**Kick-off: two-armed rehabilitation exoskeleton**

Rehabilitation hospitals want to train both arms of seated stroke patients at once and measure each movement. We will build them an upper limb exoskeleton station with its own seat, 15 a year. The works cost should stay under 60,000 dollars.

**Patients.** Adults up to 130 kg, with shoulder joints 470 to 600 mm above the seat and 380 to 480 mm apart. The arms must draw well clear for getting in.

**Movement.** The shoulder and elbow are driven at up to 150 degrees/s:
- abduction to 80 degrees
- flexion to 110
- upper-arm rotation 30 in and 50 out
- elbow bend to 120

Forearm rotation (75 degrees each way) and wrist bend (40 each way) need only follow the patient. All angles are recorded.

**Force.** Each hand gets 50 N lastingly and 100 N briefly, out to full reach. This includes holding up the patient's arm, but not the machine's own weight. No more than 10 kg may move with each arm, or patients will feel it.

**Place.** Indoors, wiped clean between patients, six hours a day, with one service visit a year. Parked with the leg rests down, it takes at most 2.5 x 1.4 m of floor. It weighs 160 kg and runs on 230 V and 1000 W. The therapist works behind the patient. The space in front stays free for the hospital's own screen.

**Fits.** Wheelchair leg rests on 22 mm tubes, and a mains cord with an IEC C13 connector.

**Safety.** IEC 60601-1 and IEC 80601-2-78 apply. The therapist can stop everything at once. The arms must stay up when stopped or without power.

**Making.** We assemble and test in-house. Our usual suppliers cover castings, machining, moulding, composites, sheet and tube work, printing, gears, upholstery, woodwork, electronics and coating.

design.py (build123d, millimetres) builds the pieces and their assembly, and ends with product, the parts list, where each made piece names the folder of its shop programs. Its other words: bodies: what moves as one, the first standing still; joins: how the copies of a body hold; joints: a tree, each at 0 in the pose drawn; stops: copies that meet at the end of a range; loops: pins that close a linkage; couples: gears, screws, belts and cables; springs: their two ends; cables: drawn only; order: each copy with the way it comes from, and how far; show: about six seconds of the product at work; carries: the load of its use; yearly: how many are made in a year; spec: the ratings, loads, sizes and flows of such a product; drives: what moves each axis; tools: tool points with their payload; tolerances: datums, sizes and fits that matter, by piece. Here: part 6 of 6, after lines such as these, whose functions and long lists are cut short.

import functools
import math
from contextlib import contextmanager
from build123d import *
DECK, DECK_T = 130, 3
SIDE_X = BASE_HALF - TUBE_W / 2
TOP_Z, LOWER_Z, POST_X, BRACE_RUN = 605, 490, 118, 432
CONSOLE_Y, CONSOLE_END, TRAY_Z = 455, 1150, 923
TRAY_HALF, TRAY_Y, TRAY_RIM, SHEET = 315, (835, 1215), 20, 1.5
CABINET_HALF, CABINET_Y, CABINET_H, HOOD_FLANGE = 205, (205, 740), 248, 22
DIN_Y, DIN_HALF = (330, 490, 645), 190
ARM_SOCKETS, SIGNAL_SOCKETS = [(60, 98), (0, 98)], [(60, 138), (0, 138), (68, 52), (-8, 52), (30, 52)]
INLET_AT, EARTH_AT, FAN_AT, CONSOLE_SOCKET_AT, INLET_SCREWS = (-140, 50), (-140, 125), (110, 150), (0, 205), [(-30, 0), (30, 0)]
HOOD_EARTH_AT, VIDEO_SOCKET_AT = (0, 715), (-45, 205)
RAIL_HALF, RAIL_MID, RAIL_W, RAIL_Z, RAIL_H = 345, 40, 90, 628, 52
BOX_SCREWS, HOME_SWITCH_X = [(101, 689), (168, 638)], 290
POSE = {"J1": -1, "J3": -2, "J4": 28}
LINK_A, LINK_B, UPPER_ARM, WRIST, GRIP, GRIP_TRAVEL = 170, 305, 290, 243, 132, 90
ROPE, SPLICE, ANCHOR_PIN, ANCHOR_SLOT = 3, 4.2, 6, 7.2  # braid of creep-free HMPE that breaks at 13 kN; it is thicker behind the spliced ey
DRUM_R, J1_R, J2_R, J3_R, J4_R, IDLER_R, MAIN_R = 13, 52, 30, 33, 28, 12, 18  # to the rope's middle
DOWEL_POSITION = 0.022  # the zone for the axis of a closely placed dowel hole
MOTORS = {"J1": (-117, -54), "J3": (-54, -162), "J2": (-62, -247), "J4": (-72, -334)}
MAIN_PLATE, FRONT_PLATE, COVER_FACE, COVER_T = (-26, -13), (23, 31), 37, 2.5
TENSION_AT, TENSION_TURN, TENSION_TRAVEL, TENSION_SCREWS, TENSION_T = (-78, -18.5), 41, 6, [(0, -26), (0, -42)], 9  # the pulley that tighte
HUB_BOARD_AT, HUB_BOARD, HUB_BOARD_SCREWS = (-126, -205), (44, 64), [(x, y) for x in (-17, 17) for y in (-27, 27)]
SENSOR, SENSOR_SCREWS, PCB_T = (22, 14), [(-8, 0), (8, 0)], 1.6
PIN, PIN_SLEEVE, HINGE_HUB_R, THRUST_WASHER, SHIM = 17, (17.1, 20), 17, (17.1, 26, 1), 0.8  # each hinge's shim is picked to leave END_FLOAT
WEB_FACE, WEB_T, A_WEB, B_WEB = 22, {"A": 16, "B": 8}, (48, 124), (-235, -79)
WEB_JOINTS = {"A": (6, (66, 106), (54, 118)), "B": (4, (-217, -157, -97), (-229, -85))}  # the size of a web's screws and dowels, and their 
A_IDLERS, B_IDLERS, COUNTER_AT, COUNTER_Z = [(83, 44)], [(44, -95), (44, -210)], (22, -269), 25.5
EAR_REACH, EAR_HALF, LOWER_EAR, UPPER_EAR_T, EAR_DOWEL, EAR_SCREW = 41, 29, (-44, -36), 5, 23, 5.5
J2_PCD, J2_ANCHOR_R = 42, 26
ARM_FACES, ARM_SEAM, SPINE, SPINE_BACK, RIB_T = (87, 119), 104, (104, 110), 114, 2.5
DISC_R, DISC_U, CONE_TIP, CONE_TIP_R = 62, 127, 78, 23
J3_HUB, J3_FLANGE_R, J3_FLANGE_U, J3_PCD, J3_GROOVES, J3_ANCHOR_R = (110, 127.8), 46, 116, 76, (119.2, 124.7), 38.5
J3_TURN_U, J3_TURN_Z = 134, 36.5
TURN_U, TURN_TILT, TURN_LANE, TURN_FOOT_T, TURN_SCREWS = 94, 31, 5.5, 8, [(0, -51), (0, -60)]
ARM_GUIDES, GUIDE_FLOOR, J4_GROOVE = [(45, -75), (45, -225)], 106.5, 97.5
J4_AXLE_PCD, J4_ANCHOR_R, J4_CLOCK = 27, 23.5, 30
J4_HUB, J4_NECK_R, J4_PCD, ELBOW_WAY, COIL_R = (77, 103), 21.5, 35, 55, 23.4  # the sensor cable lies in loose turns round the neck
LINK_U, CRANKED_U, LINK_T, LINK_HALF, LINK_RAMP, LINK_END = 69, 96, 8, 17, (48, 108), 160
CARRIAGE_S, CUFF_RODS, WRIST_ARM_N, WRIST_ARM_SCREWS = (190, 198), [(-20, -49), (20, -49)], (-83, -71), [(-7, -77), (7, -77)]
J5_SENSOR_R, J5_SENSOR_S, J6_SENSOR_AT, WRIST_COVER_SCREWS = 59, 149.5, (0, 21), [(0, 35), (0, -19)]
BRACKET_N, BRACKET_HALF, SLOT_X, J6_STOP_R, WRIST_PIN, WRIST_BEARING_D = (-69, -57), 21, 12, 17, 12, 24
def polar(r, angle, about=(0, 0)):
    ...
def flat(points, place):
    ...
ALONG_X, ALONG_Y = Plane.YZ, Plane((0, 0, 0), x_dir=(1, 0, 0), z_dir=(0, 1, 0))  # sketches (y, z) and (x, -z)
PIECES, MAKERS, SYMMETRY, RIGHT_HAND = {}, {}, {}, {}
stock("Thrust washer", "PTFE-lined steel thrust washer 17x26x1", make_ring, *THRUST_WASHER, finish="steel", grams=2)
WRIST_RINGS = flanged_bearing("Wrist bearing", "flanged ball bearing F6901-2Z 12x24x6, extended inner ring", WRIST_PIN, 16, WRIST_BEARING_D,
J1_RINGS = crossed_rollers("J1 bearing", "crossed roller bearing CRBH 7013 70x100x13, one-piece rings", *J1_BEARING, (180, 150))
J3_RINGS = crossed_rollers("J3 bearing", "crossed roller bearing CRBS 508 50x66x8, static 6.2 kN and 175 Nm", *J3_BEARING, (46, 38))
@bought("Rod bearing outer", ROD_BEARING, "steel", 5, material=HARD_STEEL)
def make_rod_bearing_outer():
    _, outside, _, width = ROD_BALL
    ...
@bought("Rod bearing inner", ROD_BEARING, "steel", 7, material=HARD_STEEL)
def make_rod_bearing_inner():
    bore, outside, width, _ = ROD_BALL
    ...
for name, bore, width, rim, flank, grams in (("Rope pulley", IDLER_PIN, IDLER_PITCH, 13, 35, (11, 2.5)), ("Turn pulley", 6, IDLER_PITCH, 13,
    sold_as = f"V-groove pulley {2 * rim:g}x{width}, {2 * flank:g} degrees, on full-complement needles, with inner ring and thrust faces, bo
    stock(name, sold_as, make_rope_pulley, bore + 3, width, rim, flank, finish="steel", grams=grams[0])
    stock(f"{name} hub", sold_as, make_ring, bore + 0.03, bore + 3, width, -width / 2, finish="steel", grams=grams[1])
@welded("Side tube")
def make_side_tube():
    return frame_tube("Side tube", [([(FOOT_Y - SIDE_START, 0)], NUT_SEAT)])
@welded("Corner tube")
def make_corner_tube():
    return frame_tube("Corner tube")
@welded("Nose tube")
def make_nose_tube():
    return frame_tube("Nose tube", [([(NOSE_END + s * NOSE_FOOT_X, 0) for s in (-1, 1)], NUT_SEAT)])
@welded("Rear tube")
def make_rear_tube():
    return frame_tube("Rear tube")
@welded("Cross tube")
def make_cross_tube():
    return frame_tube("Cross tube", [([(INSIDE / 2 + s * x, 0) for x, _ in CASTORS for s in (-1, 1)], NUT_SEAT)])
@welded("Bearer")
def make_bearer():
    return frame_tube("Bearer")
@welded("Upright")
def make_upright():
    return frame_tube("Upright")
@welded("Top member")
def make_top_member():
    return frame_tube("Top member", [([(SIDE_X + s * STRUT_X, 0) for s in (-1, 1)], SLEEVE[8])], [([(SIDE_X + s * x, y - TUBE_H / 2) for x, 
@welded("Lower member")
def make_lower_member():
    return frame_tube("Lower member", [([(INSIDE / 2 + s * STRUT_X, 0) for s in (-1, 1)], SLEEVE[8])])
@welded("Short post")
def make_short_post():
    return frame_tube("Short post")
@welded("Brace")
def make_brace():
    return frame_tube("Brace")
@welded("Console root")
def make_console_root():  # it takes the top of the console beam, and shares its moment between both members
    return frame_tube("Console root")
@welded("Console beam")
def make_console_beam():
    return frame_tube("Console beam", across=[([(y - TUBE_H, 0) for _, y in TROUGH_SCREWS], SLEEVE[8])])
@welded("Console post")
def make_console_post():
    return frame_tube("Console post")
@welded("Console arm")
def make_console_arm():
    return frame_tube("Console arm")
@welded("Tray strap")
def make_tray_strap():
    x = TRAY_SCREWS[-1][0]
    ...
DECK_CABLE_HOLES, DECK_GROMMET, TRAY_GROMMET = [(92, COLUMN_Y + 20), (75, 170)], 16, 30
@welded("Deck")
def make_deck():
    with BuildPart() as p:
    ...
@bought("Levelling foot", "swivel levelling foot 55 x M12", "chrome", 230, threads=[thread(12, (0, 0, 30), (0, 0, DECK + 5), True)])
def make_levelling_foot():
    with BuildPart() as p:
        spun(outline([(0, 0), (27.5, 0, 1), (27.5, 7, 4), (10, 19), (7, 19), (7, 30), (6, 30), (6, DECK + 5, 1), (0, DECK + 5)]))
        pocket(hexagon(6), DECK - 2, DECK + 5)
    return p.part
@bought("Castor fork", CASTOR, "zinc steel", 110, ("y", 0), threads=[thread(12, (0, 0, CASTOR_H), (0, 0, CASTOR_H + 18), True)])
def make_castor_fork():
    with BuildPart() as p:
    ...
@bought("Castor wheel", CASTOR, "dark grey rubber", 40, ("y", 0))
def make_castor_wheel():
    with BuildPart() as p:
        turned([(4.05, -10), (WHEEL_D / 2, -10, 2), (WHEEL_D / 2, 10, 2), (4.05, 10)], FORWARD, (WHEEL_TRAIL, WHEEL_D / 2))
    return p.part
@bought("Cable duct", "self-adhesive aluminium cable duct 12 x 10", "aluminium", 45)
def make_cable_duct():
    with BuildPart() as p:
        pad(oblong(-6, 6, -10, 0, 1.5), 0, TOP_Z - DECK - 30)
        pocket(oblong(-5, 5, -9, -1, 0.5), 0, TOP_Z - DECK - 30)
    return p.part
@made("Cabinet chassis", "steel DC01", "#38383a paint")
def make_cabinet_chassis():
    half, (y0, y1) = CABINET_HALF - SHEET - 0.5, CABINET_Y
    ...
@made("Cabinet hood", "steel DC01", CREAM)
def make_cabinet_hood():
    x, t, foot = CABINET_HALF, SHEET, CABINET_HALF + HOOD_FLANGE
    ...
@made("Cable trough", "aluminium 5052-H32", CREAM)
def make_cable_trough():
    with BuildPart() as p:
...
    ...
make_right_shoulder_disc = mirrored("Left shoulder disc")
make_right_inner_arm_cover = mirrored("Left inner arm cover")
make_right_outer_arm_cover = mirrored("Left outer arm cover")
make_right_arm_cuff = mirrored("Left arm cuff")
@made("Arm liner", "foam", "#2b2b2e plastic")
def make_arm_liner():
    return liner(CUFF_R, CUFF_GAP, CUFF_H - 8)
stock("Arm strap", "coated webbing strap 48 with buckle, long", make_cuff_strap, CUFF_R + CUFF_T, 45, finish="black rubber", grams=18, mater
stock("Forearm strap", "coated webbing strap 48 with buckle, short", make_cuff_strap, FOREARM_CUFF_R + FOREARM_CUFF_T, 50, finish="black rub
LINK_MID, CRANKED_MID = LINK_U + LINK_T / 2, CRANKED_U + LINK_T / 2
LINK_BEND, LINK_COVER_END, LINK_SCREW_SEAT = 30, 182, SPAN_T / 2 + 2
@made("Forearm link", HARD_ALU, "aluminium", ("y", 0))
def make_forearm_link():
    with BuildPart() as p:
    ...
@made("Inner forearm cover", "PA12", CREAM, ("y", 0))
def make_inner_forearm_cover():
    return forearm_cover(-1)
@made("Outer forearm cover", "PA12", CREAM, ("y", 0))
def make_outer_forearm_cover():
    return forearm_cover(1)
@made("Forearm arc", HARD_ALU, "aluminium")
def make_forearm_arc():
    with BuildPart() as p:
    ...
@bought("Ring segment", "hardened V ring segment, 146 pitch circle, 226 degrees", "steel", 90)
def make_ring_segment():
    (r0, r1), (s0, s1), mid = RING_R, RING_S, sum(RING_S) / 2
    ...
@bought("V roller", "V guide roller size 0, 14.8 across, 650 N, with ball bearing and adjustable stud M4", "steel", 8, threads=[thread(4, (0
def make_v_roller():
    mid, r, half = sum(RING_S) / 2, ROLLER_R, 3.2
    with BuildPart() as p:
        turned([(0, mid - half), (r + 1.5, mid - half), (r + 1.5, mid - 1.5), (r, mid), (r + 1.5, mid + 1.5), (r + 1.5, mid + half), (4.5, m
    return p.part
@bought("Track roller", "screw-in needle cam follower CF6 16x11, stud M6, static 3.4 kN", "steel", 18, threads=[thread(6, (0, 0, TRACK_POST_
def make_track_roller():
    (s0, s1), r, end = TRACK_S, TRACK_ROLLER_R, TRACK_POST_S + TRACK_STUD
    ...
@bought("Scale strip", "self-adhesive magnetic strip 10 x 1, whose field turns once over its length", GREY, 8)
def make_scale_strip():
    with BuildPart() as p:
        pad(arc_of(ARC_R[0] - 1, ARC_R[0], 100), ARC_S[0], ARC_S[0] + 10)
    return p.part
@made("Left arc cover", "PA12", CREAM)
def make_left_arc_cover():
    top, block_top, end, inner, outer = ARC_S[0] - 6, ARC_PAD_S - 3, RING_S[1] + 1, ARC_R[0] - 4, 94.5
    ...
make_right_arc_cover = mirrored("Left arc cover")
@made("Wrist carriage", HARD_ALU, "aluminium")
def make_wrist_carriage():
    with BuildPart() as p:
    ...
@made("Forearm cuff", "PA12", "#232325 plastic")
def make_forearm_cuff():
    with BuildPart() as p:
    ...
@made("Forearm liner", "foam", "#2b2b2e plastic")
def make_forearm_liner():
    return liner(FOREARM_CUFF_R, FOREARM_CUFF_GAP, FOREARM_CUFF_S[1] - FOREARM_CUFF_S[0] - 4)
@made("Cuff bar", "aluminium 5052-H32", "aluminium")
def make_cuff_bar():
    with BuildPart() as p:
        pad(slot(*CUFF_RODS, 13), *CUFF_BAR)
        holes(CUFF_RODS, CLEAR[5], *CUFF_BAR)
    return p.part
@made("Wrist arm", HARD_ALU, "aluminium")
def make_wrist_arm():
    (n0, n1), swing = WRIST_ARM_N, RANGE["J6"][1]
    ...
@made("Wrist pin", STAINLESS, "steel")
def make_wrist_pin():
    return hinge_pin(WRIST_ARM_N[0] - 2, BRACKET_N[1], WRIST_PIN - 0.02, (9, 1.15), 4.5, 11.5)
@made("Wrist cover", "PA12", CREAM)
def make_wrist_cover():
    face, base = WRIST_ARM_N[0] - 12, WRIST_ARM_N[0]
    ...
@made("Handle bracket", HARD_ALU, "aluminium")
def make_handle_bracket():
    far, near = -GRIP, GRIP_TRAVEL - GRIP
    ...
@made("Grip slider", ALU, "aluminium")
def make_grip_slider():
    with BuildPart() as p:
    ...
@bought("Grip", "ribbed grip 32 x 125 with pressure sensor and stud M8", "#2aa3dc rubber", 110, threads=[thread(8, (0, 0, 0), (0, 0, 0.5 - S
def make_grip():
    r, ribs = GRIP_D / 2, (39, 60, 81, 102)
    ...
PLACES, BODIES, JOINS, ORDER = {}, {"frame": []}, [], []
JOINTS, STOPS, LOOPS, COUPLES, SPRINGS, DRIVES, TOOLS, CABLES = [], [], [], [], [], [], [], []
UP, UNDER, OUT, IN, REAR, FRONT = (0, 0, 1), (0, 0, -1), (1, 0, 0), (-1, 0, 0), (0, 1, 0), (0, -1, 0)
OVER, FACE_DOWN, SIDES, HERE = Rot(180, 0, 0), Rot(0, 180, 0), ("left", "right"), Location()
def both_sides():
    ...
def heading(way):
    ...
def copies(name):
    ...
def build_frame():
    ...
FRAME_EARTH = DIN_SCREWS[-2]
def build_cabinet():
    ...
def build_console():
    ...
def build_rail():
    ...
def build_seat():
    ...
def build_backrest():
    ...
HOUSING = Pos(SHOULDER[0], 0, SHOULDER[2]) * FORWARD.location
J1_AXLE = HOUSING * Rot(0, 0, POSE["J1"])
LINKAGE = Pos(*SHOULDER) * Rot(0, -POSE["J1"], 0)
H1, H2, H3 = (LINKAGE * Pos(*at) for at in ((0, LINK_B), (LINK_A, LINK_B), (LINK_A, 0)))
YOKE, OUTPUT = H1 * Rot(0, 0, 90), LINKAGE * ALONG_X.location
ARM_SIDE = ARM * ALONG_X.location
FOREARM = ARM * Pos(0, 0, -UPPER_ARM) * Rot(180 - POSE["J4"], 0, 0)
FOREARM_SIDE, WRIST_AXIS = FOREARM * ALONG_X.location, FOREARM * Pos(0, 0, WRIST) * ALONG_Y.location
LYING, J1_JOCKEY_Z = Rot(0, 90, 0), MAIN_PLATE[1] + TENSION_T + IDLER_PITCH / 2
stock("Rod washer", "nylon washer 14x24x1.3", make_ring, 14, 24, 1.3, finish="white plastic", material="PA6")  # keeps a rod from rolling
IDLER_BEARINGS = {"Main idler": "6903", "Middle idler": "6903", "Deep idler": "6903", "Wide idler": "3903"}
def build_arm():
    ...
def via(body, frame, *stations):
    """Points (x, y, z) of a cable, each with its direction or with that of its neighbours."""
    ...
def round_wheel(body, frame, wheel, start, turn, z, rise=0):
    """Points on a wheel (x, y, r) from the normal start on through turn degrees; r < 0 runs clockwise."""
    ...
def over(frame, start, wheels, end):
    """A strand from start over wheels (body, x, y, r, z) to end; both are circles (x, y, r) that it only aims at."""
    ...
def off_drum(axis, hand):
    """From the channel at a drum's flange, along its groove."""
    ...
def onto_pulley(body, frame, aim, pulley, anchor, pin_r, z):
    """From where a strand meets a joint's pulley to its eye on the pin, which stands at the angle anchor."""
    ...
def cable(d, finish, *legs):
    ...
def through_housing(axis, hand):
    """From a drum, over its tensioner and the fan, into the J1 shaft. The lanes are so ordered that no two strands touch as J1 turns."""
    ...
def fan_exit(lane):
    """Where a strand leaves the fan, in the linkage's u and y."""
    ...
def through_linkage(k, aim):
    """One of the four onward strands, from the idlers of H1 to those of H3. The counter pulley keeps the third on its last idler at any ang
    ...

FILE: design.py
def thread_ropes():
    """Each rope as its two strands."""
    rope = functools.partial(cable, ROPE, "grey fabric")
    for hand in (1, -1):
        drum, pulley, jockey, k = (*MOTORS["J1"], hand * DRUM_R), (0, 0, hand * J1_R), (*TENSION_AT, IDLER_R), int(hand < 0)
        tension = over(HOUSING, drum, [("housing", *jockey, J1_JOCKEY_Z)], pulley) if hand < 0 else []
        rope(off_drum("J1", hand), tension, onto_pulley("yoke", J1_AXLE, jockey if tension else drum, pulley, 0, J1_ANCHOR_R, J1_GROOVE))
        u, y = fan_exit(5 - k)
        rope(through_housing("J2", hand), onto_pulley("link A", H1, (u, y - LINK_B, 0), (0, 0, hand * J2_R), 90, J2_ANCHOR_R, J2_GROOVE))
        (y, z), u = J3_TURNS[k], J3_GROOVES[k]
        turn = (J3_TURN_U, y, -hand * IDLER_R)
        rope(through_housing("J3", hand), through_linkage(2 + k, turn), over(LINKAGE, (LINK_A, 0, -MAIN_R), [("output", *turn, z)], (u, 0, 0)),
             onto_pulley("upper arm", OUTPUT, (y, z, 0), (0, 0, -hand * J3_R), 270 + TURN_TILT - POSE["J3"], J3_ANCHOR_R, u))
        x = hand * TURN_LANE
        start, elbow = (*flat([(x, -IDLER_R)], TURN)[0], 0), (*ELBOW, -hand * J4_R)
        rope(through_housing("J4", hand), through_linkage(k, (TURN_U, 0, 0)),
             round_wheel("upper arm", ARM_SIDE * TURN * ALONG_X.location, (-IDLER_R, TURN_U, -IDLER_R), 180, -102, x),
             via("upper arm", ARM_SIDE * TURN, (0.8 * IDLER_R + 0.2 * x, -71, 0.8 * ROPE_U[1 - k] + 0.2 * (TURN_U - IDLER_R), (0.15, -1, 0.25))),
             over(ARM_SIDE, start, [("upper arm", *at, -IDLER_R, ROPE_U[1 - k]) for at in ARM_GUIDES], elbow),
             onto_pulley("forearm", ARM_SIDE, (*ARM_GUIDES[1], -IDLER_R), elbow, 270 + J4_CLOCK - POSE["J4"], J4_ANCHOR_R, J4_GROOVE))


def wire_arm():
    """The leads of the encoders of J1 and J2, the sensor harness with a break-out to each further board, and the motors' lead."""
    lead = functools.partial(cable, 2.5, "black rubber")
    (u, z), face, between, over_link, link_side = HUB_BOARD_AT, MAIN_PLATE[1], 18, 34, LINK_HALF + 1.5
    plug = lambda place: (*(place * Pos(0, SENSOR[1] / 2, PCB_T + 1)).position, -Plane(place).y_dir)
    lead(via("housing", HOUSING, (u - 14, z + 19, -4.5, (1, 1, 0)), (-132, -170, -7), (-128, -141, -11), (-100, -129, -11.3), (-62, -131, -11.3, OUT), (-22, -138, -11.3), (12, -159, -11.3, OUT),
             (28, -152, -11.3), (42, -131, -11.3, (1, 2, 0)), (45, -115, -7), (42, -100, 0), (36, -77, 8), plug(J1_SENSOR * Pos(0, 0, J1_SENSOR_Z) * FACE_DOWN)))
    corner = lambda u: ("link A", u, LINK_B + WEB_FACE + WEB_T["A"] - 1, -3, over_link)
    guides = [("yoke", 0, LINK_B, -12, 32), corner(A_WEB[0] + 1), *(("link A", a, LINK_B + y, -8.2, over_link) for a, y in A_IDLERS), corner(A_WEB[1] - 1), ("link A", LINK_A, LINK_B, -HINGE_HUB_R - 1.5, 37)]
    onward = [*(("link B", LINK_A + a, LINK_B + y, -8.2, between) for a, y in (*B_IDLERS, COUNTER_AT)), ("output", LINK_A, 0, -12, between)]
    past_post, elbow = [(30, -26, 36), (40, -44, 31), (46, -72, 21)], (*ELBOW, COIL_R)
    lead(via("housing", HOUSING, (u, z + 30, -4.5, REAR), (-128, -140, 4), (-118, -98, 11), (-92, -72, 14), (-60, -28, 14), (-48, 5, 14), (-33, 26, 13.5), (-13, 29, 9), (0, 21, -8, UNDER)),
         via("yoke", H1, (8, -EAR_REACH, 18, REAR), (8, -31, 19), (6, -24, 29), (-4, -13, 32, IN)),
         over(LINKAGE, (8, LINK_B - 13, 0), guides, (LINK_A + 30, LINK_B - 26, 0))[1:], via("link B", H2, *past_post), over(LINKAGE, (LINK_A + 46, LINK_B - 72, 0), onward, (OUTPUT_U[1], 0, 0)),
         via("output", LINKAGE, (OUTPUT_U[1] + 2, -1, 14.2, IN)),
         via("upper arm", ARM_SIDE * TURN, (0, 14.2, 110, UNDER), (8, 14, 101), (19, 6, 98), (20, -25, 99), (19, -55, 100)),
         via("upper arm", ARM_SIDE, (61, -75, 100, FRONT), (61, -228, 100, FRONT), (58, -252, 95), (44, -264, 90.6, (-1, -0.3, 0))),
         round_wheel("upper arm", ARM_SIDE, elbow, 95, 570, 90.5, -5.2), round_wheel("forearm", ARM_SIDE, elbow, 25, 475, 84.6, -5.4),  # three turns, which open as the elbow bends
         via("forearm", FOREARM, (75.5, 21, 9, (-0.3, -0.3, 1)), (LINK_MID, link_side, 21, UP), (LINK_MID, link_side, 38, UP), (LINK_MID + 2.5, link_side, 52), (CRANKED_MID - 2.5, link_side, 104), (CRANKED_MID, link_side, 120, UP), (101.5, link_side, 150, UP),
             (102, 16, 167), (105, 0, LINK_COVER_END, (0, -0.3, 1)), (103, -22, 203), (72, -78, 195), (10, -102, 180, IN)),
         via("wrist", FOREARM, (-45, -115, 195), (-50, -98, 222), (-19, WRIST_ARM_N[0] - 5, WRIST - J6_SENSOR_AT[1], OUT), (-5, WRIST_ARM_N[0] - 4, WRIST - J6_SENSOR_AT[1], OUT)))
    lead(via("housing", HOUSING, (u + 3, z + 30, -4.5, REAR), (-125, -141, 4), (-115.5, -100, 11), (-89.5, -74, 14), (-57.5, -29.5, 14), (-45.5, 3.5, 14), (-31.5, 23.5, 13.5), (-13, 26, 11), (3, 20, -6, UNDER)),
         via("yoke", H1, (11, -EAR_REACH, 17, REAR), (17, -30, 14), (31, -29, 6), (35, -29, -12, UNDER), (30, -29.5, -26), (14, -29.6, -27, IN)))
    y, z3 = J3_LEAD_HOLE
    lead(via("output", OUTPUT, (-1, 14.2, OUTPUT_U[1] + 2, (1, -0.5, 0.3)), (20, 2, 143), (36, -16, 143), (y, z3, OUTPUT_U[0] + 3, UNDER), (y, z3, DISC_U - 1, UNDER), (y + 2, -14, 122), (y + 3, -4, J3_SENSOR_U - 0.5, REAR)))
    lead(via("forearm", FOREARM_SIDE, (link_side, 21, LINK_MID, FRONT), (20, 10, 70), (16, 4, 66), (6, 4, 65.5, IN)))
    lead(via("wrist", FOREARM, (5, WRIST_ARM_N[0] - 4, WRIST - J6_SENSOR_AT[1], OUT), (19, WRIST_ARM_N[0] - 5, WRIST - J6_SENSOR_AT[1], OUT), (38, -76, 216), (36, -46, 195), (31, -48, 168), (25, -55, 148), (12, -59, 140), (2, -J5_SENSOR_R - 2, J5_SENSOR_S - 6, (-1, 0, 1))))
    lead(via("wrist", FOREARM, (5, WRIST_ARM_N[0] - 6, WRIST - J6_SENSOR_AT[1], OUT), (19, WRIST_ARM_N[0] - 5, WRIST - J6_SENSOR_AT[1], OUT), (34, -88, 240)),
         via("hand", FOREARM, (20, -76, 280), (4, BRACKET_N[0] - 2, 310, UP)), via("grip", FOREARM, (0, BRACKET_N[0] - 6, WRIST + GRIP - 14, UP), (0, BRACKET_N[1], WRIST + GRIP, REAR)))
    x, h, inside = *ARM_SOCKET_AT, 14 - MOTOR_COVER_FLOOR
    cable(4, "black rubber", via("housing", HOUSING, (x, inside, h + 5, REAR), (-135, -325, -190), (-125, -205, -70), (*CABLE_WAY, MAIN_PLATE[0], UP), (*CABLE_WAY, face + 4, UP),
                                 (u - 2, z + 34, 5), (u - 19, z, 7, FRONT), (u - 18, z - 20, 1), (u - 5, z - 27, 0, OUT)))
    gland = lambda axis, angle, high, way: (*polar(26, angle, MOTORS[axis]), high, (*polar(way, angle), 0))
    drives = functools.partial(cable, 6, "black rubber")
    drives(via("housing", HOUSING, (x - 4, inside, h - 3, REAR), (-126, -322, -234), (-136, -322, -268), gland("J4", 180, -283, -1)))
    for a, b, leaves, enters in (("J4", "J2", 120, 215), ("J2", "J3", 135, 205), ("J3", "J1", 135, 275)):
        drives(via("housing", HOUSING, gland(a, leaves, -252, 1), gland(b, enters, -280, -1)))


def wire_station():
    black, y = functools.partial(cable, 5, "black rubber"), CABINET_Y[0]
    socket_at = lambda at, length=30: (at[0] * heading(OUT)[0], y - length, DECK + at[1], FRONT)
    for k, _ in enumerate(both_sides()):
        cable(14, "#f2b417 rubber", via("frame", HERE, socket_at(ARM_SOCKETS[k], 40), (25 + 30 * (1 - k), 92, 208), (50 + 35 * (1 - k), 30, 172), (120, 18, 210), (190, 18, 285), (235, 50, 380), (248, 135, 500)),
              via("housing", HOUSING, (ARM_SOCKET_AT[0], -MOTOR_COVER_FLOOR - 40, ARM_SOCKET_AT[1], REAR)))
        black(via("frame", HERE, socket_at(SIGNAL_SOCKETS[k]), (70, 115, 255), (140, 105, 300), (175, 110, 450), (170, 125, 600), (RAIL_HALF - 135, *SPACING_MOTOR_AT, OUT)))
        black(via("frame", HERE, socket_at(SIGNAL_SOCKETS[2 + k]), (80, 125, DECK + 8), (200, 60, DECK + 4), (268, -12, DECK + 4), (288, -18, DECK + 5), (SIDE_X, -5, DECK + 22, UP), (SIDE_X, -5, TOP_Z - 25, UP),
                  (298, -45, TOP_Z - 5), (294, -78, RAIL_Z - 8), (HOME_SWITCH_X, -53, RAIL_Z + 4, REAR)))
    (x0, y0), (x1, y1) = DECK_CABLE_HOLES
    black(via("frame", HERE, socket_at(SIGNAL_SOCKETS[4]), (50, 150, DECK + 45), (x1, y1, DECK, UNDER), (x1, 110, 60, FRONT), (x0, -290, 60, FRONT), (x0 + 12, y0 + 12, 95), (x0, y0, DECK + 4), (STAGES[0][0] / 2 + 10, y0, DECK + 12, IN)))
    rear, (hx, hy) = CABINET_Y[1], TRAY_CABLE_HOLE
    port = lambda x: (*PANEL.from_local_coords((x, -102, 22)), PANEL.y_dir)
    for dx, (x, z), end in ((-7, VIDEO_SOCKET_AT, [(-122, 880, 1010), port(-113)]), (0, CONSOLE_SOCKET_AT, [(-95, 852, 985), (0, 842, 972), (85, 862, 1000), port(113)]),
                            (7, CONSOLE_SOCKET_AT, [(-90, 846, TRAY_TOP + 14), (0, 843, TRAY_TOP + 4), (60, 846, TRAY_TOP + 8), (95, 880, TRAY_TOP + 20, OUT)])):  # video, 24 V, stop button
        black(via("frame", HERE, (x + max(dx, 0), rear + 40, DECK + z, REAR), (x / 2 + dx, rear + 60, 410), (dx, 560, 450), (dx, CONSOLE_Y + 30, 560, UP), (dx, CONSOLE_Y + 30, 820, UP), (dx, 560, 865, REAR),
                  (dx - 40, 790, 868), (hx + dx, hy, TRAY_Z, UP), *end))
    cable(8, "black rubber", via("frame", HERE, (INLET_AT[0] - 8, rear - 12, DECK + INLET_AT[1], REAR), (INLET_AT[0] - 8, rear + 60, DECK + INLET_AT[1], REAR), (-125, 870, 80), (-60, 980, 4), (40, 1200, 4, REAR)))
    top = lambda name, k=0, end=1: (DIN_UNITS[name][4][k], DIN_Y[DIN_UNITS[name][3]] + end * (DIN_UNITS[name][1][1] / 2 - 11), DECK + SHEET + DIN_UNITS[name][1][2] - 8)
    behind = lambda at: (at[0], y + 14, DECK + at[1], (0, -1, -0.6))
    inlet, console, fan = (INLET_AT[0], rear - 30, DECK + INLET_AT[1] + 8, UP), (0, rear - 14, DECK + CONSOLE_SOCKET_AT[1], REAR), (FAN_AT[0], rear - 20, DECK + FAN_AT[1] + 40, UNDER)
    fused_48, fused_24, arms = top("Breakers 48 V", end=-1), top("Breakers 24 V", end=-1), [behind(at) for at in ARM_SOCKETS]
    looms = [(inlet, top("Supply 48 V")), (inlet, top("Supply 24 V")),
             (top("Supply 48 V", end=-1), top("Breakers 48 V")), (top("Supply 48 V", end=-1), top("Shunt regulator", end=-1)), (top("Supply 24 V", end=-1), top("Breakers 24 V")),
             *((source, arm) for source in (fused_48, fused_24, top("Safety relay", end=-1), top("Controller", end=-1)) for arm in arms),
             *((fused_24, top(name, end=-1)) for name in ("Safety relay", "Actuator driver", "Controller", "Computer")), (fused_24, fan), (fused_24, console),
             *((top("Actuator driver", end=-1), behind(SIGNAL_SOCKETS[k])) for k in (0, 1, 4)), *((top("Controller", end=-1), behind(SIGNAL_SOCKETS[k])) for k in (2, 3)),
             *((top("Controller"), top(name)) for name in ("Computer", "Actuator driver", "Safety relay")),
             (top("Safety relay"), top("Actuator driver")), (top("Safety relay"), console), (top("Computer"), (VIDEO_SOCKET_AT[0], *console[1:]))]
    earth, stud = functools.partial(cable, 3, "green and yellow plastic"), (EARTH_AT[0], rear - SHEET - 2, DECK + EARTH_AT[1] - 5, UP)
    earth(via("frame", HERE, (inlet[0] + 10, *inlet[1:]), (INLET_AT[0] + 8, rear - 14, DECK + 95), stud))
    earth(via("frame", HERE, (FRAME_EARTH[0] - 5, FRAME_EARTH[1], DECK + 4.5, IN), (-196, FRAME_EARTH[1] + 12, DECK + 8), (-190, rear - 25, DECK + 50), stud))
    (hx, hy), roof, stud_top = HOOD_EARTH_AT, DECK + CABINET_H - SHEET, (*stud[:2], DECK + EARTH_AT[1] + 5, UNDER)
    earth(via("frame", HERE, (hx - 5, hy, roof - 2, IN), (hx - 60, hy - 20, roof - 25), (EARTH_AT[0] + 15, hy, DECK + 165), stud_top))
    for at in ARM_SOCKETS:
        earth(via("frame", HERE, behind(at)[:3] + (REAR,), (at[0] - 40, y + 45, DECK + 150), (-60, 300, DECK + 205), (-90, 660, DECK + 205, REAR), (EARTH_AT[0] + 20, rear - 25, DECK + 170), stud_top))
    for a, b in looms:
        crests = [(Vector(a[:3]) * (1 - f) + Vector(b[:3]) * f) for f in (0.15, 0.85)]
        cable(4, "grey rubber", via("frame", HERE, (*a[:3], UP), *((c.X, c.Y, DECK + 195) for c in crests), b if len(b) > 3 else (*b, UNDER)))


for build in (build_frame, build_cabinet, build_console, build_rail):
    build()
for _ in both_sides():
    build_arm()
    thread_ropes()
    wire_arm()
build_seat()
build_backrest()
wire_station()

if __name__ == "__main__":
    assembly = Compound(children=[
        *copies("Deck"),  # Deck
        *copies("Weld nut M5"),  # Weld nut M5
        *copies("Nose tube"),  # Nose tube
        *copies("Rear tube"),  # Rear tube
        *copies("Corner tube"),  # Corner tube
        *copies("Side tube"),  # Side tube
        *copies("Weld nut M12"),  # Weld nut M12
        *copies("Upright"),  # Upright
        *copies("Brace"),  # Brace
        *copies("Cross tube"),  # Cross tube
        *copies("Bearer"),  # Bearer
        *copies("Lower member"),  # Lower member
        *copies("Short post"),  # Short post
        *copies("Console root"),  # Console root
        *copies("Top member"),  # Top member
        *copies("Crush sleeve M6x30"),  # Crush sleeve M6x30
        *copies("Crush sleeve M8x60"),  # Crush sleeve M8x60
        *copies("Console beam"),  # Console beam
        *copies("Crush sleeve M8x50"),  # Crush sleeve M8x50
        *copies("Console post"),  # Console post
        *copies("Console arm"),  # Console arm
        *copies("Tray strap"),  # Tray strap
        *copies("Levelling foot"),  # Levelling foot
        *copies("Nut M12"),  # Nut M12
        *copies("Castor fork"),  # Castor fork
        *copies("Castor wheel"),  # Castor wheel
        *copies("Cable duct"),  # Cable duct
        *copies("Grommet 16"),  # Grommet 16
        *copies("Cabinet chassis"),  # Cabinet chassis
        *copies("Hybrid connector"),  # Hybrid connector
        *copies("Panel nut M25"),  # Panel nut M25
        *copies("Signal connector"),  # Signal connector
        *copies("Panel nut M16"),  # Panel nut M16
        *copies("Video connector"),  # Video connector
        *copies("Mains inlet"),  # Mains inlet
        *copies("Cord plug with strain relief"),  # Cord plug with strain relief
        *copies("Button screw M3x8"),  # Button screw M3x8
        *copies("Nut M3"),  # Nut M3
        *copies("Button screw M4x12"),  # Button screw M4x12
        *copies("Earth terminal M4"),  # Earth terminal M4
        *copies("Nut M4"),  # Nut M4
        *copies("Fan"),  # Fan
        *copies("DIN rail"),  # DIN rail
        *copies("Button screw M5x10"),  # Button screw M5x10
        *copies("Earth terminal M5"),  # Earth terminal M5
        *copies("Button screw M5x12"),  # Button screw M5x12
        *copies("Breakers 48 V"),  # Breakers 48 V
        *copies("Breakers 24 V"),  # Breakers 24 V
        *copies("Supply 48 V"),  # Supply 48 V
        *copies("Supply 24 V"),  # Supply 24 V
        *copies("Safety relay"),  # Safety relay
        *copies("Actuator driver"),  # Actuator driver
        *copies("Shunt regulator"),  # Shunt regulator
        *copies("Controller"),  # Controller
        *copies("Computer"),  # Computer
        *copies("Cabinet hood"),  # Cabinet hood
        *copies("Cable trough"),  # Cable trough
        *copies("Button screw M8x60"),  # Button screw M8x60
        *copies("Nut M8"),  # Nut M8
        *copies("Tray"),  # Tray
        *copies("Button screw M6x8"),  # Button screw M6x8
        *copies("Grommet 30"),  # Grommet 30
        *copies("Tray handle"),  # Tray handle
        *copies("Stop box"),  # Stop box
        *copies("Stop collar"),  # Stop collar
        *copies("Stop button"),  # Stop button
        *copies("Monitor stand"),  # Monitor stand
        *copies("Monitor"),  # Monitor
        *copies("Keyboard"),  # Keyboard
        *copies("Mouse"),  # Mouse
        *copies("Rail plate"),  # Rail plate
        *copies("Linear unit"),  # Linear unit
        *copies("Carriage"),  # Carriage
        *copies("Ball screw"),  # Ball screw
        *copies("Washer M6"),  # Washer M6
        *copies("Cap screw M6x50"),  # Cap screw M6x50
        *copies("Home switch"),  # Home switch
        *copies("Button screw M3x20"),  # Button screw M3x20
        *copies("End plate"),  # End plate
        *copies("Button screw M5x16"),  # Button screw M5x16
        *copies("Spacing motor"),  # Spacing motor
        *copies("Spacing motor shaft"),  # Spacing motor shaft
        *copies("Cap screw M3x16"),  # Cap screw M3x16
        *copies("Belt pulley"),  # Belt pulley
        *copies("Set screw M4x6"),  # Set screw M4x6
        *copies("Spacing belt"),  # Spacing belt
        *copies("Left belt box"),  # Left belt box
        *copies("Tapping screw 4.2x19"),  # Tapping screw 4.2x19
        *copies("Right belt box"),  # Right belt box
        *copies("Housing foot"),  # Housing foot
        *copies("Cap screw M6x20"),  # Cap screw M6x20
        *copies("Main plate"),  # Main plate
        *copies("J1 bearing outer"),  # J1 bearing outer
        *copies("J1 bearing inner"),  # J1 bearing inner
        *copies("Clamp ring"),  # Clamp ring
        *copies("Hardened pin 6x10"),  # Hardened pin 6x10
        *copies("Cap screw M4x14"),  # Cap screw M4x14
        *copies("J1 shaft"),  # J1 shaft
        *copies("J1 pulley"),  # J1 pulley
        *copies("J1 scale"),  # J1 scale
        *copies("Pull-out pin 6x16"),  # Pull-out pin 6x16
        *copies("Arm motor"),  # Arm motor
        *copies("Arm motor shaft"),  # Arm motor shaft
        *copies("Button screw M5x25"),  # Button screw M5x25
        *copies("Spacer 3.2x6x3"),  # Spacer 3.2x6x3
        *copies("Hub board"),  # Hub board
        *copies("Button screw M3x12"),  # Button screw M3x12
        *copies("Long rope slide"),  # Long rope slide
        *copies("Hardened pin 6x60"),  # Hardened pin 6x60
        *copies("Rope pulley"),  # Rope pulley
        *copies("Rope pulley hub"),  # Rope pulley hub
        *copies("Hardened pin 10x50"),  # Hardened pin 10x50
        *copies("Spacer 10.1x14x15.3"),  # Spacer 10.1x14x15.3
        *copies("J3 rope spring"),  # J3 rope spring
        *copies("Long spring guide"),  # Long spring guide
        *copies("Spring post"),  # Spring post
        *copies("Set screw M6x30"),  # Set screw M6x30
        *copies("Rope slide"),  # Rope slide
        *copies("Hardened pin 6x30"),  # Hardened pin 6x30
        *copies("Spacer 10.1x14x8.8"),  # Spacer 10.1x14x8.8
        *copies("Spacer 10.1x14x6.8"),  # Spacer 10.1x14x6.8
        *copies("J2 rope spring"),  # J2 rope spring
        *copies("Spring guide"),  # Spring guide
        *copies("J4 rope spring"),  # J4 rope spring
        *copies("Drum"),  # Drum
        *copies("Tension slide"),  # Tension slide
        *copies("Shoulder screw 10x6"),  # Shoulder screw 10x6
        *copies("Cap screw M5x20"),  # Cap screw M5x20
        *copies("Jack post"),  # Jack post
        *copies("Set screw M5x20"),  # Set screw M5x20
        *copies("Pillar"),  # Pillar
        *copies("Cap screw M8x30"),  # Cap screw M8x30
        *copies("Yoke plate"),  # Yoke plate
        *copies("Lower ear"),  # Lower ear
        *copies("Hardened pin 6x14"),  # Hardened pin 6x14
        *copies("Button screw M4x16"),  # Button screw M4x16
        *copies("Spacer 2.7x5x7"),  # Spacer 2.7x5x7
        *copies("Encoder board"),  # Encoder board
        *copies("Button screw M2.5x16"),  # Button screw M2.5x16
        *copies("Upper ear"),  # Upper ear
        *copies("Hardened pin 6x12"),  # Hardened pin 6x12
        *copies("Spacer 17.1x26x10"),  # Spacer 17.1x26x10
        *copies("Cheek A"),  # Cheek A
        *copies("Needle bearing HK1712"),  # Needle bearing HK1712
        *copies("J2 pulley"),  # J2 pulley
        *copies("Dowel 4x16"),  # Dowel 4x16
        *copies("Cap screw M4x12"),  # Cap screw M4x12
        *copies("J2 scale"),  # J2 scale
        *copies("Crank stud"),  # Crank stud
        *copies("Spacer 17.1x20x8.5"),  # Spacer 17.1x20x8.5
        *copies("Main idler"),  # Main idler
        *copies("Bearing 6903 outer"),  # Bearing 6903 outer
        *copies("Bearing 6903 inner"),  # Bearing 6903 inner
        *copies("Shim 17.1x20x0.5"),  # Shim 17.1x20x0.5
        *copies("Shim 17.1x20x1"),  # Shim 17.1x20x1
        *copies("Deep idler"),  # Deep idler
        *copies("Spacer 17.1x20x17.3"),  # Spacer 17.1x20x17.3
        *copies("Hardened pin 10x75"),  # Hardened pin 10x75
        *copies("Spacer 10.1x13x19.5"),  # Spacer 10.1x13x19.5
        *copies("Spacer 10.1x13x20.3"),  # Spacer 10.1x13x20.3
        *copies("Web A"),  # Web A
        *copies("Button screw M6x16"),  # Button screw M6x16
        *copies("Upper cheek A"),  # Upper cheek A
        *copies("Thrust washer"),  # Thrust washer
        *copies("Shim 17.1x26x0.8"),  # Shim 17.1x26x0.8
        *copies("H1 pin"),  # H1 pin
        *copies("Circlip 17"),  # Circlip 17
        *copies("Cheek B"),  # Cheek B
        *copies("Needle bearing NK17x16"),  # Needle bearing NK17x16
        *copies("Long crank stud"),  # Long crank stud
        *copies("Link post"),  # Link post
        *copies("Shim 17.1x20x0.75"),  # Shim 17.1x20x0.75
        *copies("Middle idler"),  # Middle idler
        *copies("Spacer 17.1x20x2.55"),  # Spacer 17.1x20x2.55
        *copies("Spacer 17.1x20x4"),  # Spacer 17.1x20x4
        *copies("Spacer 17.1x20x12.25"),  # Spacer 17.1x20x12.25
        *copies("Wide idler"),  # Wide idler
        *copies("Bearing 3903 outer"),  # Bearing 3903 outer
        *copies("Bearing 3903 inner"),  # Bearing 3903 inner
        *copies("Shim 17.1x20x0.3"),  # Shim 17.1x20x0.3
        *copies("Hardened pin 10x60"),  # Hardened pin 10x60
        *copies("Spacer 10.1x13x3.5"),  # Spacer 10.1x13x3.5
        *copies("Spacer 10.1x13x3"),  # Spacer 10.1x13x3
        *copies("Spacer 10.1x13x10"),  # Spacer 10.1x13x10
        *copies("Shim 10.1x13x2"),  # Shim 10.1x13x2
        *copies("Spacer 10.1x13x4.3"),  # Spacer 10.1x13x4.3
        *copies("Spacer 10.1x13x28.5"),  # Spacer 10.1x13x28.5
        *copies("Spacer 10.1x13x12.3"),  # Spacer 10.1x13x12.3
        *copies("Web B"),  # Web B
        *copies("Hardened pin 4x12"),  # Hardened pin 4x12
        *copies("Upper cheek B"),  # Upper cheek B
        *copies("Rod A"),  # Rod A
        *copies("Rod bearing outer"),  # Rod bearing outer
        *copies("Rod bearing inner"),  # Rod bearing inner
        *copies("Rod washer"),  # Rod washer
        *copies("E-clip 8"),  # E-clip 8
        *copies("H2 pin"),  # H2 pin
        *copies("Rod B"),  # Rod B
        *copies("Output plate"),  # Output plate
        *copies("Turn pulley"),  # Turn pulley
        *copies("Turn pulley hub"),  # Turn pulley hub
        *copies("Hardened pin 6x32"),  # Hardened pin 6x32
        *copies("Left shoulder disc"),  # Left shoulder disc
        *copies("Dowel 4x10"),  # Dowel 4x10
        *copies("Cable bush"),  # Cable bush
        *copies("Spacer 2.7x5x6.5"),  # Spacer 2.7x5x6.5
        *copies("Button screw M2.5x12"),  # Button screw M2.5x12
        *copies("Spacer 17.1x26x14"),  # Spacer 17.1x26x14
        *copies("H3 pin"),  # H3 pin
        *copies("Hardened pin 4x30"),  # Hardened pin 4x30
        *copies("Cap screw M4x30"),  # Cap screw M4x30
        *copies("Front plate"),  # Front plate
        *copies("Bearing 6902 outer"),  # Bearing 6902 outer
        *copies("Bearing 6902 inner"),  # Bearing 6902 inner
        *copies("Hardened pin 10x65"),  # Hardened pin 10x65
        *copies("Fan ear"),  # Fan ear
        *copies("Shim 10.1x13x1"),  # Shim 10.1x13x1
        *copies("Fairlead"),  # Fairlead
        *copies("Fairlead hub"),  # Fairlead hub
        *copies("Keeper 3x49.5"),  # Keeper 3x49.5
        *copies("Spacer 2.7x5x11.5"),  # Spacer 2.7x5x11.5
        *copies("Button screw M2.5x20"),  # Button screw M2.5x20
        *copies("Button screw M6x20"),  # Button screw M6x20
        *copies("Shim 5.2x18x2"),  # Shim 5.2x18x2
        *copies("Spacer 50.1x55x14"),  # Spacer 50.1x55x14
        *copies("Left spine"),  # Left spine
        *copies("J3 hub"),  # J3 hub
        *copies("J3 scale"),  # J3 scale
        *copies("J3 bearing outer"),  # J3 bearing outer
        *copies("J3 bearing inner"),  # J3 bearing inner
        *copies("Dowel 4x12"),  # Dowel 4x12
        *copies("Shoulder screw 10x12"),  # Shoulder screw 10x12
        *copies("J4 axle"),  # J4 axle
        *copies("Button screw M4x10"),  # Button screw M4x10
        *copies("Sensor magnet"),  # Sensor magnet
        *copies("J3 axle"),  # J3 axle
        *copies("Cap screw M3x25"),  # Cap screw M3x25
        *copies("Turn fork"),  # Turn fork
        *copies("Hardened pin 10x28"),  # Hardened pin 10x28
        *copies("Keeper 3x28"),  # Keeper 3x28
        *copies("Button screw M4x14"),  # Button screw M4x14
        *copies("Pull-out pin 6x32"),  # Pull-out pin 6x32
        *copies("J4 hub"),  # J4 hub
        *copies("Spine lid"),  # Spine lid
        *copies("Left inner arm cover"),  # Left inner arm cover
        *copies("Button screw M3x6"),  # Button screw M3x6
        *copies("Spacer 4.2x8x4.8"),  # Spacer 4.2x8x4.8
        *copies("Cuff post"),  # Cuff post
        *copies("Cuff rail"),  # Cuff rail
        *copies("Cuff block"),  # Cuff block
        *copies("Cuff slider"),  # Cuff slider

        *copies("Cap screw M3x8"),  # Cap screw M3x8
        *copies("Hardened pin 5x79"),  # Hardened pin 5x79
        *copies("Left arm cuff"),  # Left arm cuff
        *copies("Arm liner"),  # Arm liner
        *copies("Shim 8.1x14x1"),  # Shim 8.1x14x1
        *copies("Shoulder screw 8x10"),  # Shoulder screw 8x10
        *copies("Arm strap"),  # Arm strap
        *copies("Button screw M4x35"),  # Button screw M4x35
        *copies("Left outer arm cover"),  # Left outer arm cover
        *copies("Forearm arc"),  # Forearm arc
        *copies("Ring segment"),  # Ring segment
        *copies("Button screw M3x10"),  # Button screw M3x10
        *copies("Scale strip"),  # Scale strip
        *copies("Wrist carriage"),  # Wrist carriage
        *copies("V roller"),  # V roller
        *copies("Wrist arm"),  # Wrist arm
        *copies("Wrist bearing outer"),  # Wrist bearing outer
        *copies("Wrist bearing inner"),  # Wrist bearing inner
        *copies("Shim 12.1x14.5x2"),  # Shim 12.1x14.5x2
        *copies("Sensor board"),  # Sensor board
        *copies("Button screw M2.5x6"),  # Button screw M2.5x6
        *copies("Track roller"),  # Track roller
        *copies("Hardened pin 4x28"),  # Hardened pin 4x28
        *copies("Left arc cover"),  # Left arc cover
        *copies("Forearm link"),  # Forearm link
        *copies("Outer forearm cover"),  # Outer forearm cover
        *copies("Button screw M2.5x4"),  # Button screw M2.5x4
        *copies("Inner forearm cover"),  # Inner forearm cover
        *copies("Spacer 5.2x9x5"),  # Spacer 5.2x9x5
        *copies("Forearm cuff"),  # Forearm cuff
        *copies("Forearm liner"),  # Forearm liner
        *copies("Tapping screw 2.2x6.5"),  # Tapping screw 2.2x6.5
        *copies("Spacer 5.2x9x29"),  # Spacer 5.2x9x29
        *copies("Cuff bar"),  # Cuff bar
        *copies("Cap screw M5x90"),  # Cap screw M5x90
        *copies("Forearm strap"),  # Forearm strap
        *copies("Handle bracket"),  # Handle bracket
        *copies("Wrist pin"),  # Wrist pin
        *copies("Hardened pin 4x16"),  # Hardened pin 4x16
        *copies("E-clip 9"),  # E-clip 9
        *copies("Magnet ring 12"),  # Magnet ring 12
        *copies("Wrist cover"),  # Wrist cover
        *copies("Grip slider"),  # Grip slider
        *copies("Dowel 5x16"),  # Dowel 5x16
        *copies("Grip"),  # Grip
        *copies("Shim 5.2x10x2"),  # Shim 5.2x10x2
        *copies("Left rod A cover"),  # Left rod A cover
        *copies("Left rod B cover"),  # Left rod B cover
        *copies("Left link B cover"),  # Left link B cover
        *copies("Left link A cover"),  # Left link A cover
        *copies("Left yoke cover"),  # Left yoke cover
        *copies("Left output cover"),  # Left output cover
        *copies("Left front cover"),  # Left front cover
        *copies("Cover post"),  # Cover post
        *copies("Button screw M4x25"),  # Button screw M4x25
        *copies("Cover stay"),  # Cover stay
        *copies("Left motor cover"),  # Left motor cover
        *copies("Nut M5"),  # Nut M5
        *copies("Right main plate"),  # Right main plate
        *copies("Right drum"),  # Right drum
        *copies("Right cheek A"),  # Right cheek A
        *copies("Right upper cheek A"),  # Right upper cheek A
        *copies("Right cheek B"),  # Right cheek B
        *copies("Right upper cheek B"),  # Right upper cheek B
        *copies("Right shoulder disc"),  # Right shoulder disc
        *copies("Right spine"),  # Right spine
        *copies("Right inner arm cover"),  # Right inner arm cover
        *copies("Right arm cuff"),  # Right arm cuff
        *copies("Right outer arm cover"),  # Right outer arm cover
        *copies("Right arc cover"),  # Right arc cover
        *copies("Right rod A cover"),  # Right rod A cover
        *copies("Right rod B cover"),  # Right rod B cover
        *copies("Right link B cover"),  # Right link B cover
        *copies("Right link A cover"),  # Right link A cover
        *copies("Right yoke cover"),  # Right yoke cover
        *copies("Right output cover"),  # Right output cover
        *copies("Right front cover"),  # Right front cover
        *copies("Right motor cover"),  # Right motor cover
        *copies("Column foot"),  # Column foot
        *copies("Column middle"),  # Column middle
        *copies("Column head"),  # Column head
        *copies("Cap screw M8x25"),  # Cap screw M8x25
        *copies("Lock nut M8"),  # Lock nut M8
        *copies("Seat block"),  # Seat block
        *copies("Hanger plate"),  # Hanger plate
        *copies("Carrier beam"),  # Carrier beam
        *copies("Carrier tube"),  # Carrier tube
        *copies("Seat board"),  # Seat board
        *copies("Wood insert"),  # Wood insert
        *copies("Seat foam"),  # Seat foam
        *copies("Seat cover"),  # Seat cover
        *copies("Cap screw M6x40"),  # Cap screw M6x40
        *copies("Leg bar"),  # Leg bar
        *copies("Star knob"),  # Star knob
        *copies("Left leg hanger"),  # Left leg hanger
        *copies("Left leg lever"),  # Left leg lever
        *copies("Left knee pad"),  # Left knee pad
        *copies("Left leg swing"),  # Left leg swing
        *copies("Left calf pad"),  # Left calf pad
        *copies("Left calf clamp"),  # Left calf clamp
        *copies("Left foot tube"),  # Left foot tube
        *copies("Left footplate"),  # Left footplate
        *copies("Clamp lever"),  # Clamp lever
        *copies("Right leg hanger"),  # Right leg hanger
        *copies("Right leg lever"),  # Right leg lever
        *copies("Right knee pad"),  # Right knee pad
        *copies("Right leg swing"),  # Right leg swing
        *copies("Right calf pad"),  # Right calf pad
        *copies("Right calf clamp"),  # Right calf clamp
        *copies("Right foot tube"),  # Right foot tube
        *copies("Right footplate"),  # Right footplate
        *copies("Back hoop"),  # Back hoop
        *copies("Back strap"),  # Back strap
        *copies("Back board"),  # Back board
        *copies("Back foam"),  # Back foam
        *copies("Back cover"),  # Back cover
        *copies("Lower strut"),  # Lower strut
        *copies("Upper strut"),  # Upper strut
        *copies("Harness strap"),  # Harness strap
        *copies("Harness webbing"),  # Harness webbing
        *copies("Harness buckle"),  # Harness buckle
        *copies("Harness ring"),  # Harness ring
    ])


def close_dowels(name, points):
    """The drawing's note on a piece's dowel holes, and on those of its right-hand twin."""
    hands = {name: 1, **({RIGHT_HAND[name]: -1} if name in RIGHT_HAND else {})}
    return {piece: {"general": "ISO 2768-mK", "features": [{"at": [s * x, y, z], "size": "H7", "position": DOWEL_POSITION} for x, y, z in points]} for piece, s in hands.items()}


def close_link(link):
    """The dowel holes in both cheeks of a link, and in both edges of its web."""
    (mid, _, _, high), (d, _, dowels), (lower, upper) = web_room(link), WEB_JOINTS[link], CHEEKS[link]
    return {**close_dowels(f"Cheek {link}", amid(along_web(link, dowels), lower)), **close_dowels(f"Upper cheek {link}", amid(along_web(link, dowels), upper)),
            **close_dowels(f"Web {link}", [(c - mid, s * (high - d), 0) for c in dowels for s in (-1, 1)])}


amid = lambda points, span: [(*at, sum(span) / 2) for at in points]
TOLERANCES = {
    # A lid is drilled and reamed on its own spine, and a shoulder disc on its own output plate; each pair gets one number.
    "together": [pair for side in ("Left", "Right") for pair in ([f"{side} spine", "Spine lid"], ["Output plate", f"{side} shoulder disc"])],
    # An idler's seat stays tight on its bearing at both limits.
    **{name: {"general": "ISO 2768-mK", "features": [{"at": [0, 0, 0], "size": "JS7"}]} for name in IDLER_BEARINGS},
    # These holes set hinges and stops in line, so each pair is reamed in one set-up on the mill.
    **close_link("A"), **close_link("B"),
    **close_dowels("Left spine", amid(flat([J3_DOWEL, J3_ANCHOR], TURN), SPINE)), **close_dowels("J3 hub", amid([J3_DOWEL, J3_ANCHOR], (J3_HUB[0], J3_FLANGE_U)))}

moves = lambda **angles: {f"{side} {axis}": angle for side in SIDES for axis, angle in angles.items()}

product = {
    "name": "Two-armed upper limb rehabilitation exoskeleton", "yearly": 15,
    "pieces": {name: PIECES[name] for name in PLACES}, "bodies": BODIES, "joins": JOINS, "joints": JOINTS, "stops": STOPS, "loops": LOOPS,
    "couples": COUPLES, "springs": SPRINGS, "drives": DRIVES, "tools": TOOLS, "order": ORDER, "tolerances": TOLERANCES,
    # Rails: mains 100-230 V 1000 VA through the fused inlet to both supplies. Its earth goes to the chassis' stud, and from there to the frame, the hood and both arms.
    # 48 V 12.5 A (19 A peak) from Supply 48 V to the shunt regulator, and through Breakers 48 V (16 A a side) to the drives that are built into the arm motors. The controller slows the axes so that these never draw over 500 W together.
    # 24 V 15 A from Supply 24 V through Breakers 24 V: drives' logic and brakes 4 A a side, hub boards 1 A, actuator driver 10 A, computer 4 A,
    # controller with safety relay and home switches 2 A, monitor 2 A, fan 1 A.
    # 5 V 0.2 A from each hub board to its three encoder boards, and 3.3 V 0.05 A to its three sensor boards and the grip's pressure sensor.
    # The yellow cable of each side: 48 V, return and earth (2.5 mm2); 24 V twice and return, STO twice and return, RS-485 (0.5 mm2); EtherCAT (4 screened).
    # Arm motors: each one's own drive works its encoder and brake; one lead with 48 V, 24 V, STO and EtherCAT runs from the arm's socket through all four.
    # Joint sensors and grips: hub board over the sensor harness; hub board to the controller by RS-485.
    # Spacing motors and column, with their encoders and brakes: actuator driver, through the black cables; it is on the controller's third RS-485 port.
    # Monitor: HDMI from the computer through the video connector, in a lead of its own; 24 V through the console's hybrid connector.
    # Home switches: controller inputs, through the ducts on the uprights.
    # Stop button: both channels of the safety relay, through the console cable; it opens STO on both arms and the actuator driver's enable.
    "cables": CABLES,
    "carries": [{"on": ["Seat cover-1"], "newtons": 1300}],
    "show": [{"move": {"seat lift": 130, **moves(spacing=60)}, "seconds": 1},
             {"move": moves(J3=55, J4=35, J5=40), "seconds": 1.2},
             {"move": moves(J1=55, J2=35, J3=30, J4=70, J6=25), "seconds": 1.4},
             {"move": moves(J1=10, J2=-5, J3=85, J4=5, J5=-40, J6=-25), "seconds": 1.4},
             {"move": {"seat lift": 0, **moves(spacing=0, J1=0, J2=0, J3=0, J4=0, J5=0, J6=0)}, "seconds": 1.4}],
    "spec": {"grams": 160000, "volts": 230, "watts": 1000, "loads": [{"on": f"Grip-{k}", "newtons": 100, "way": [0, 0, -1]} for k in (1, 2)]}}
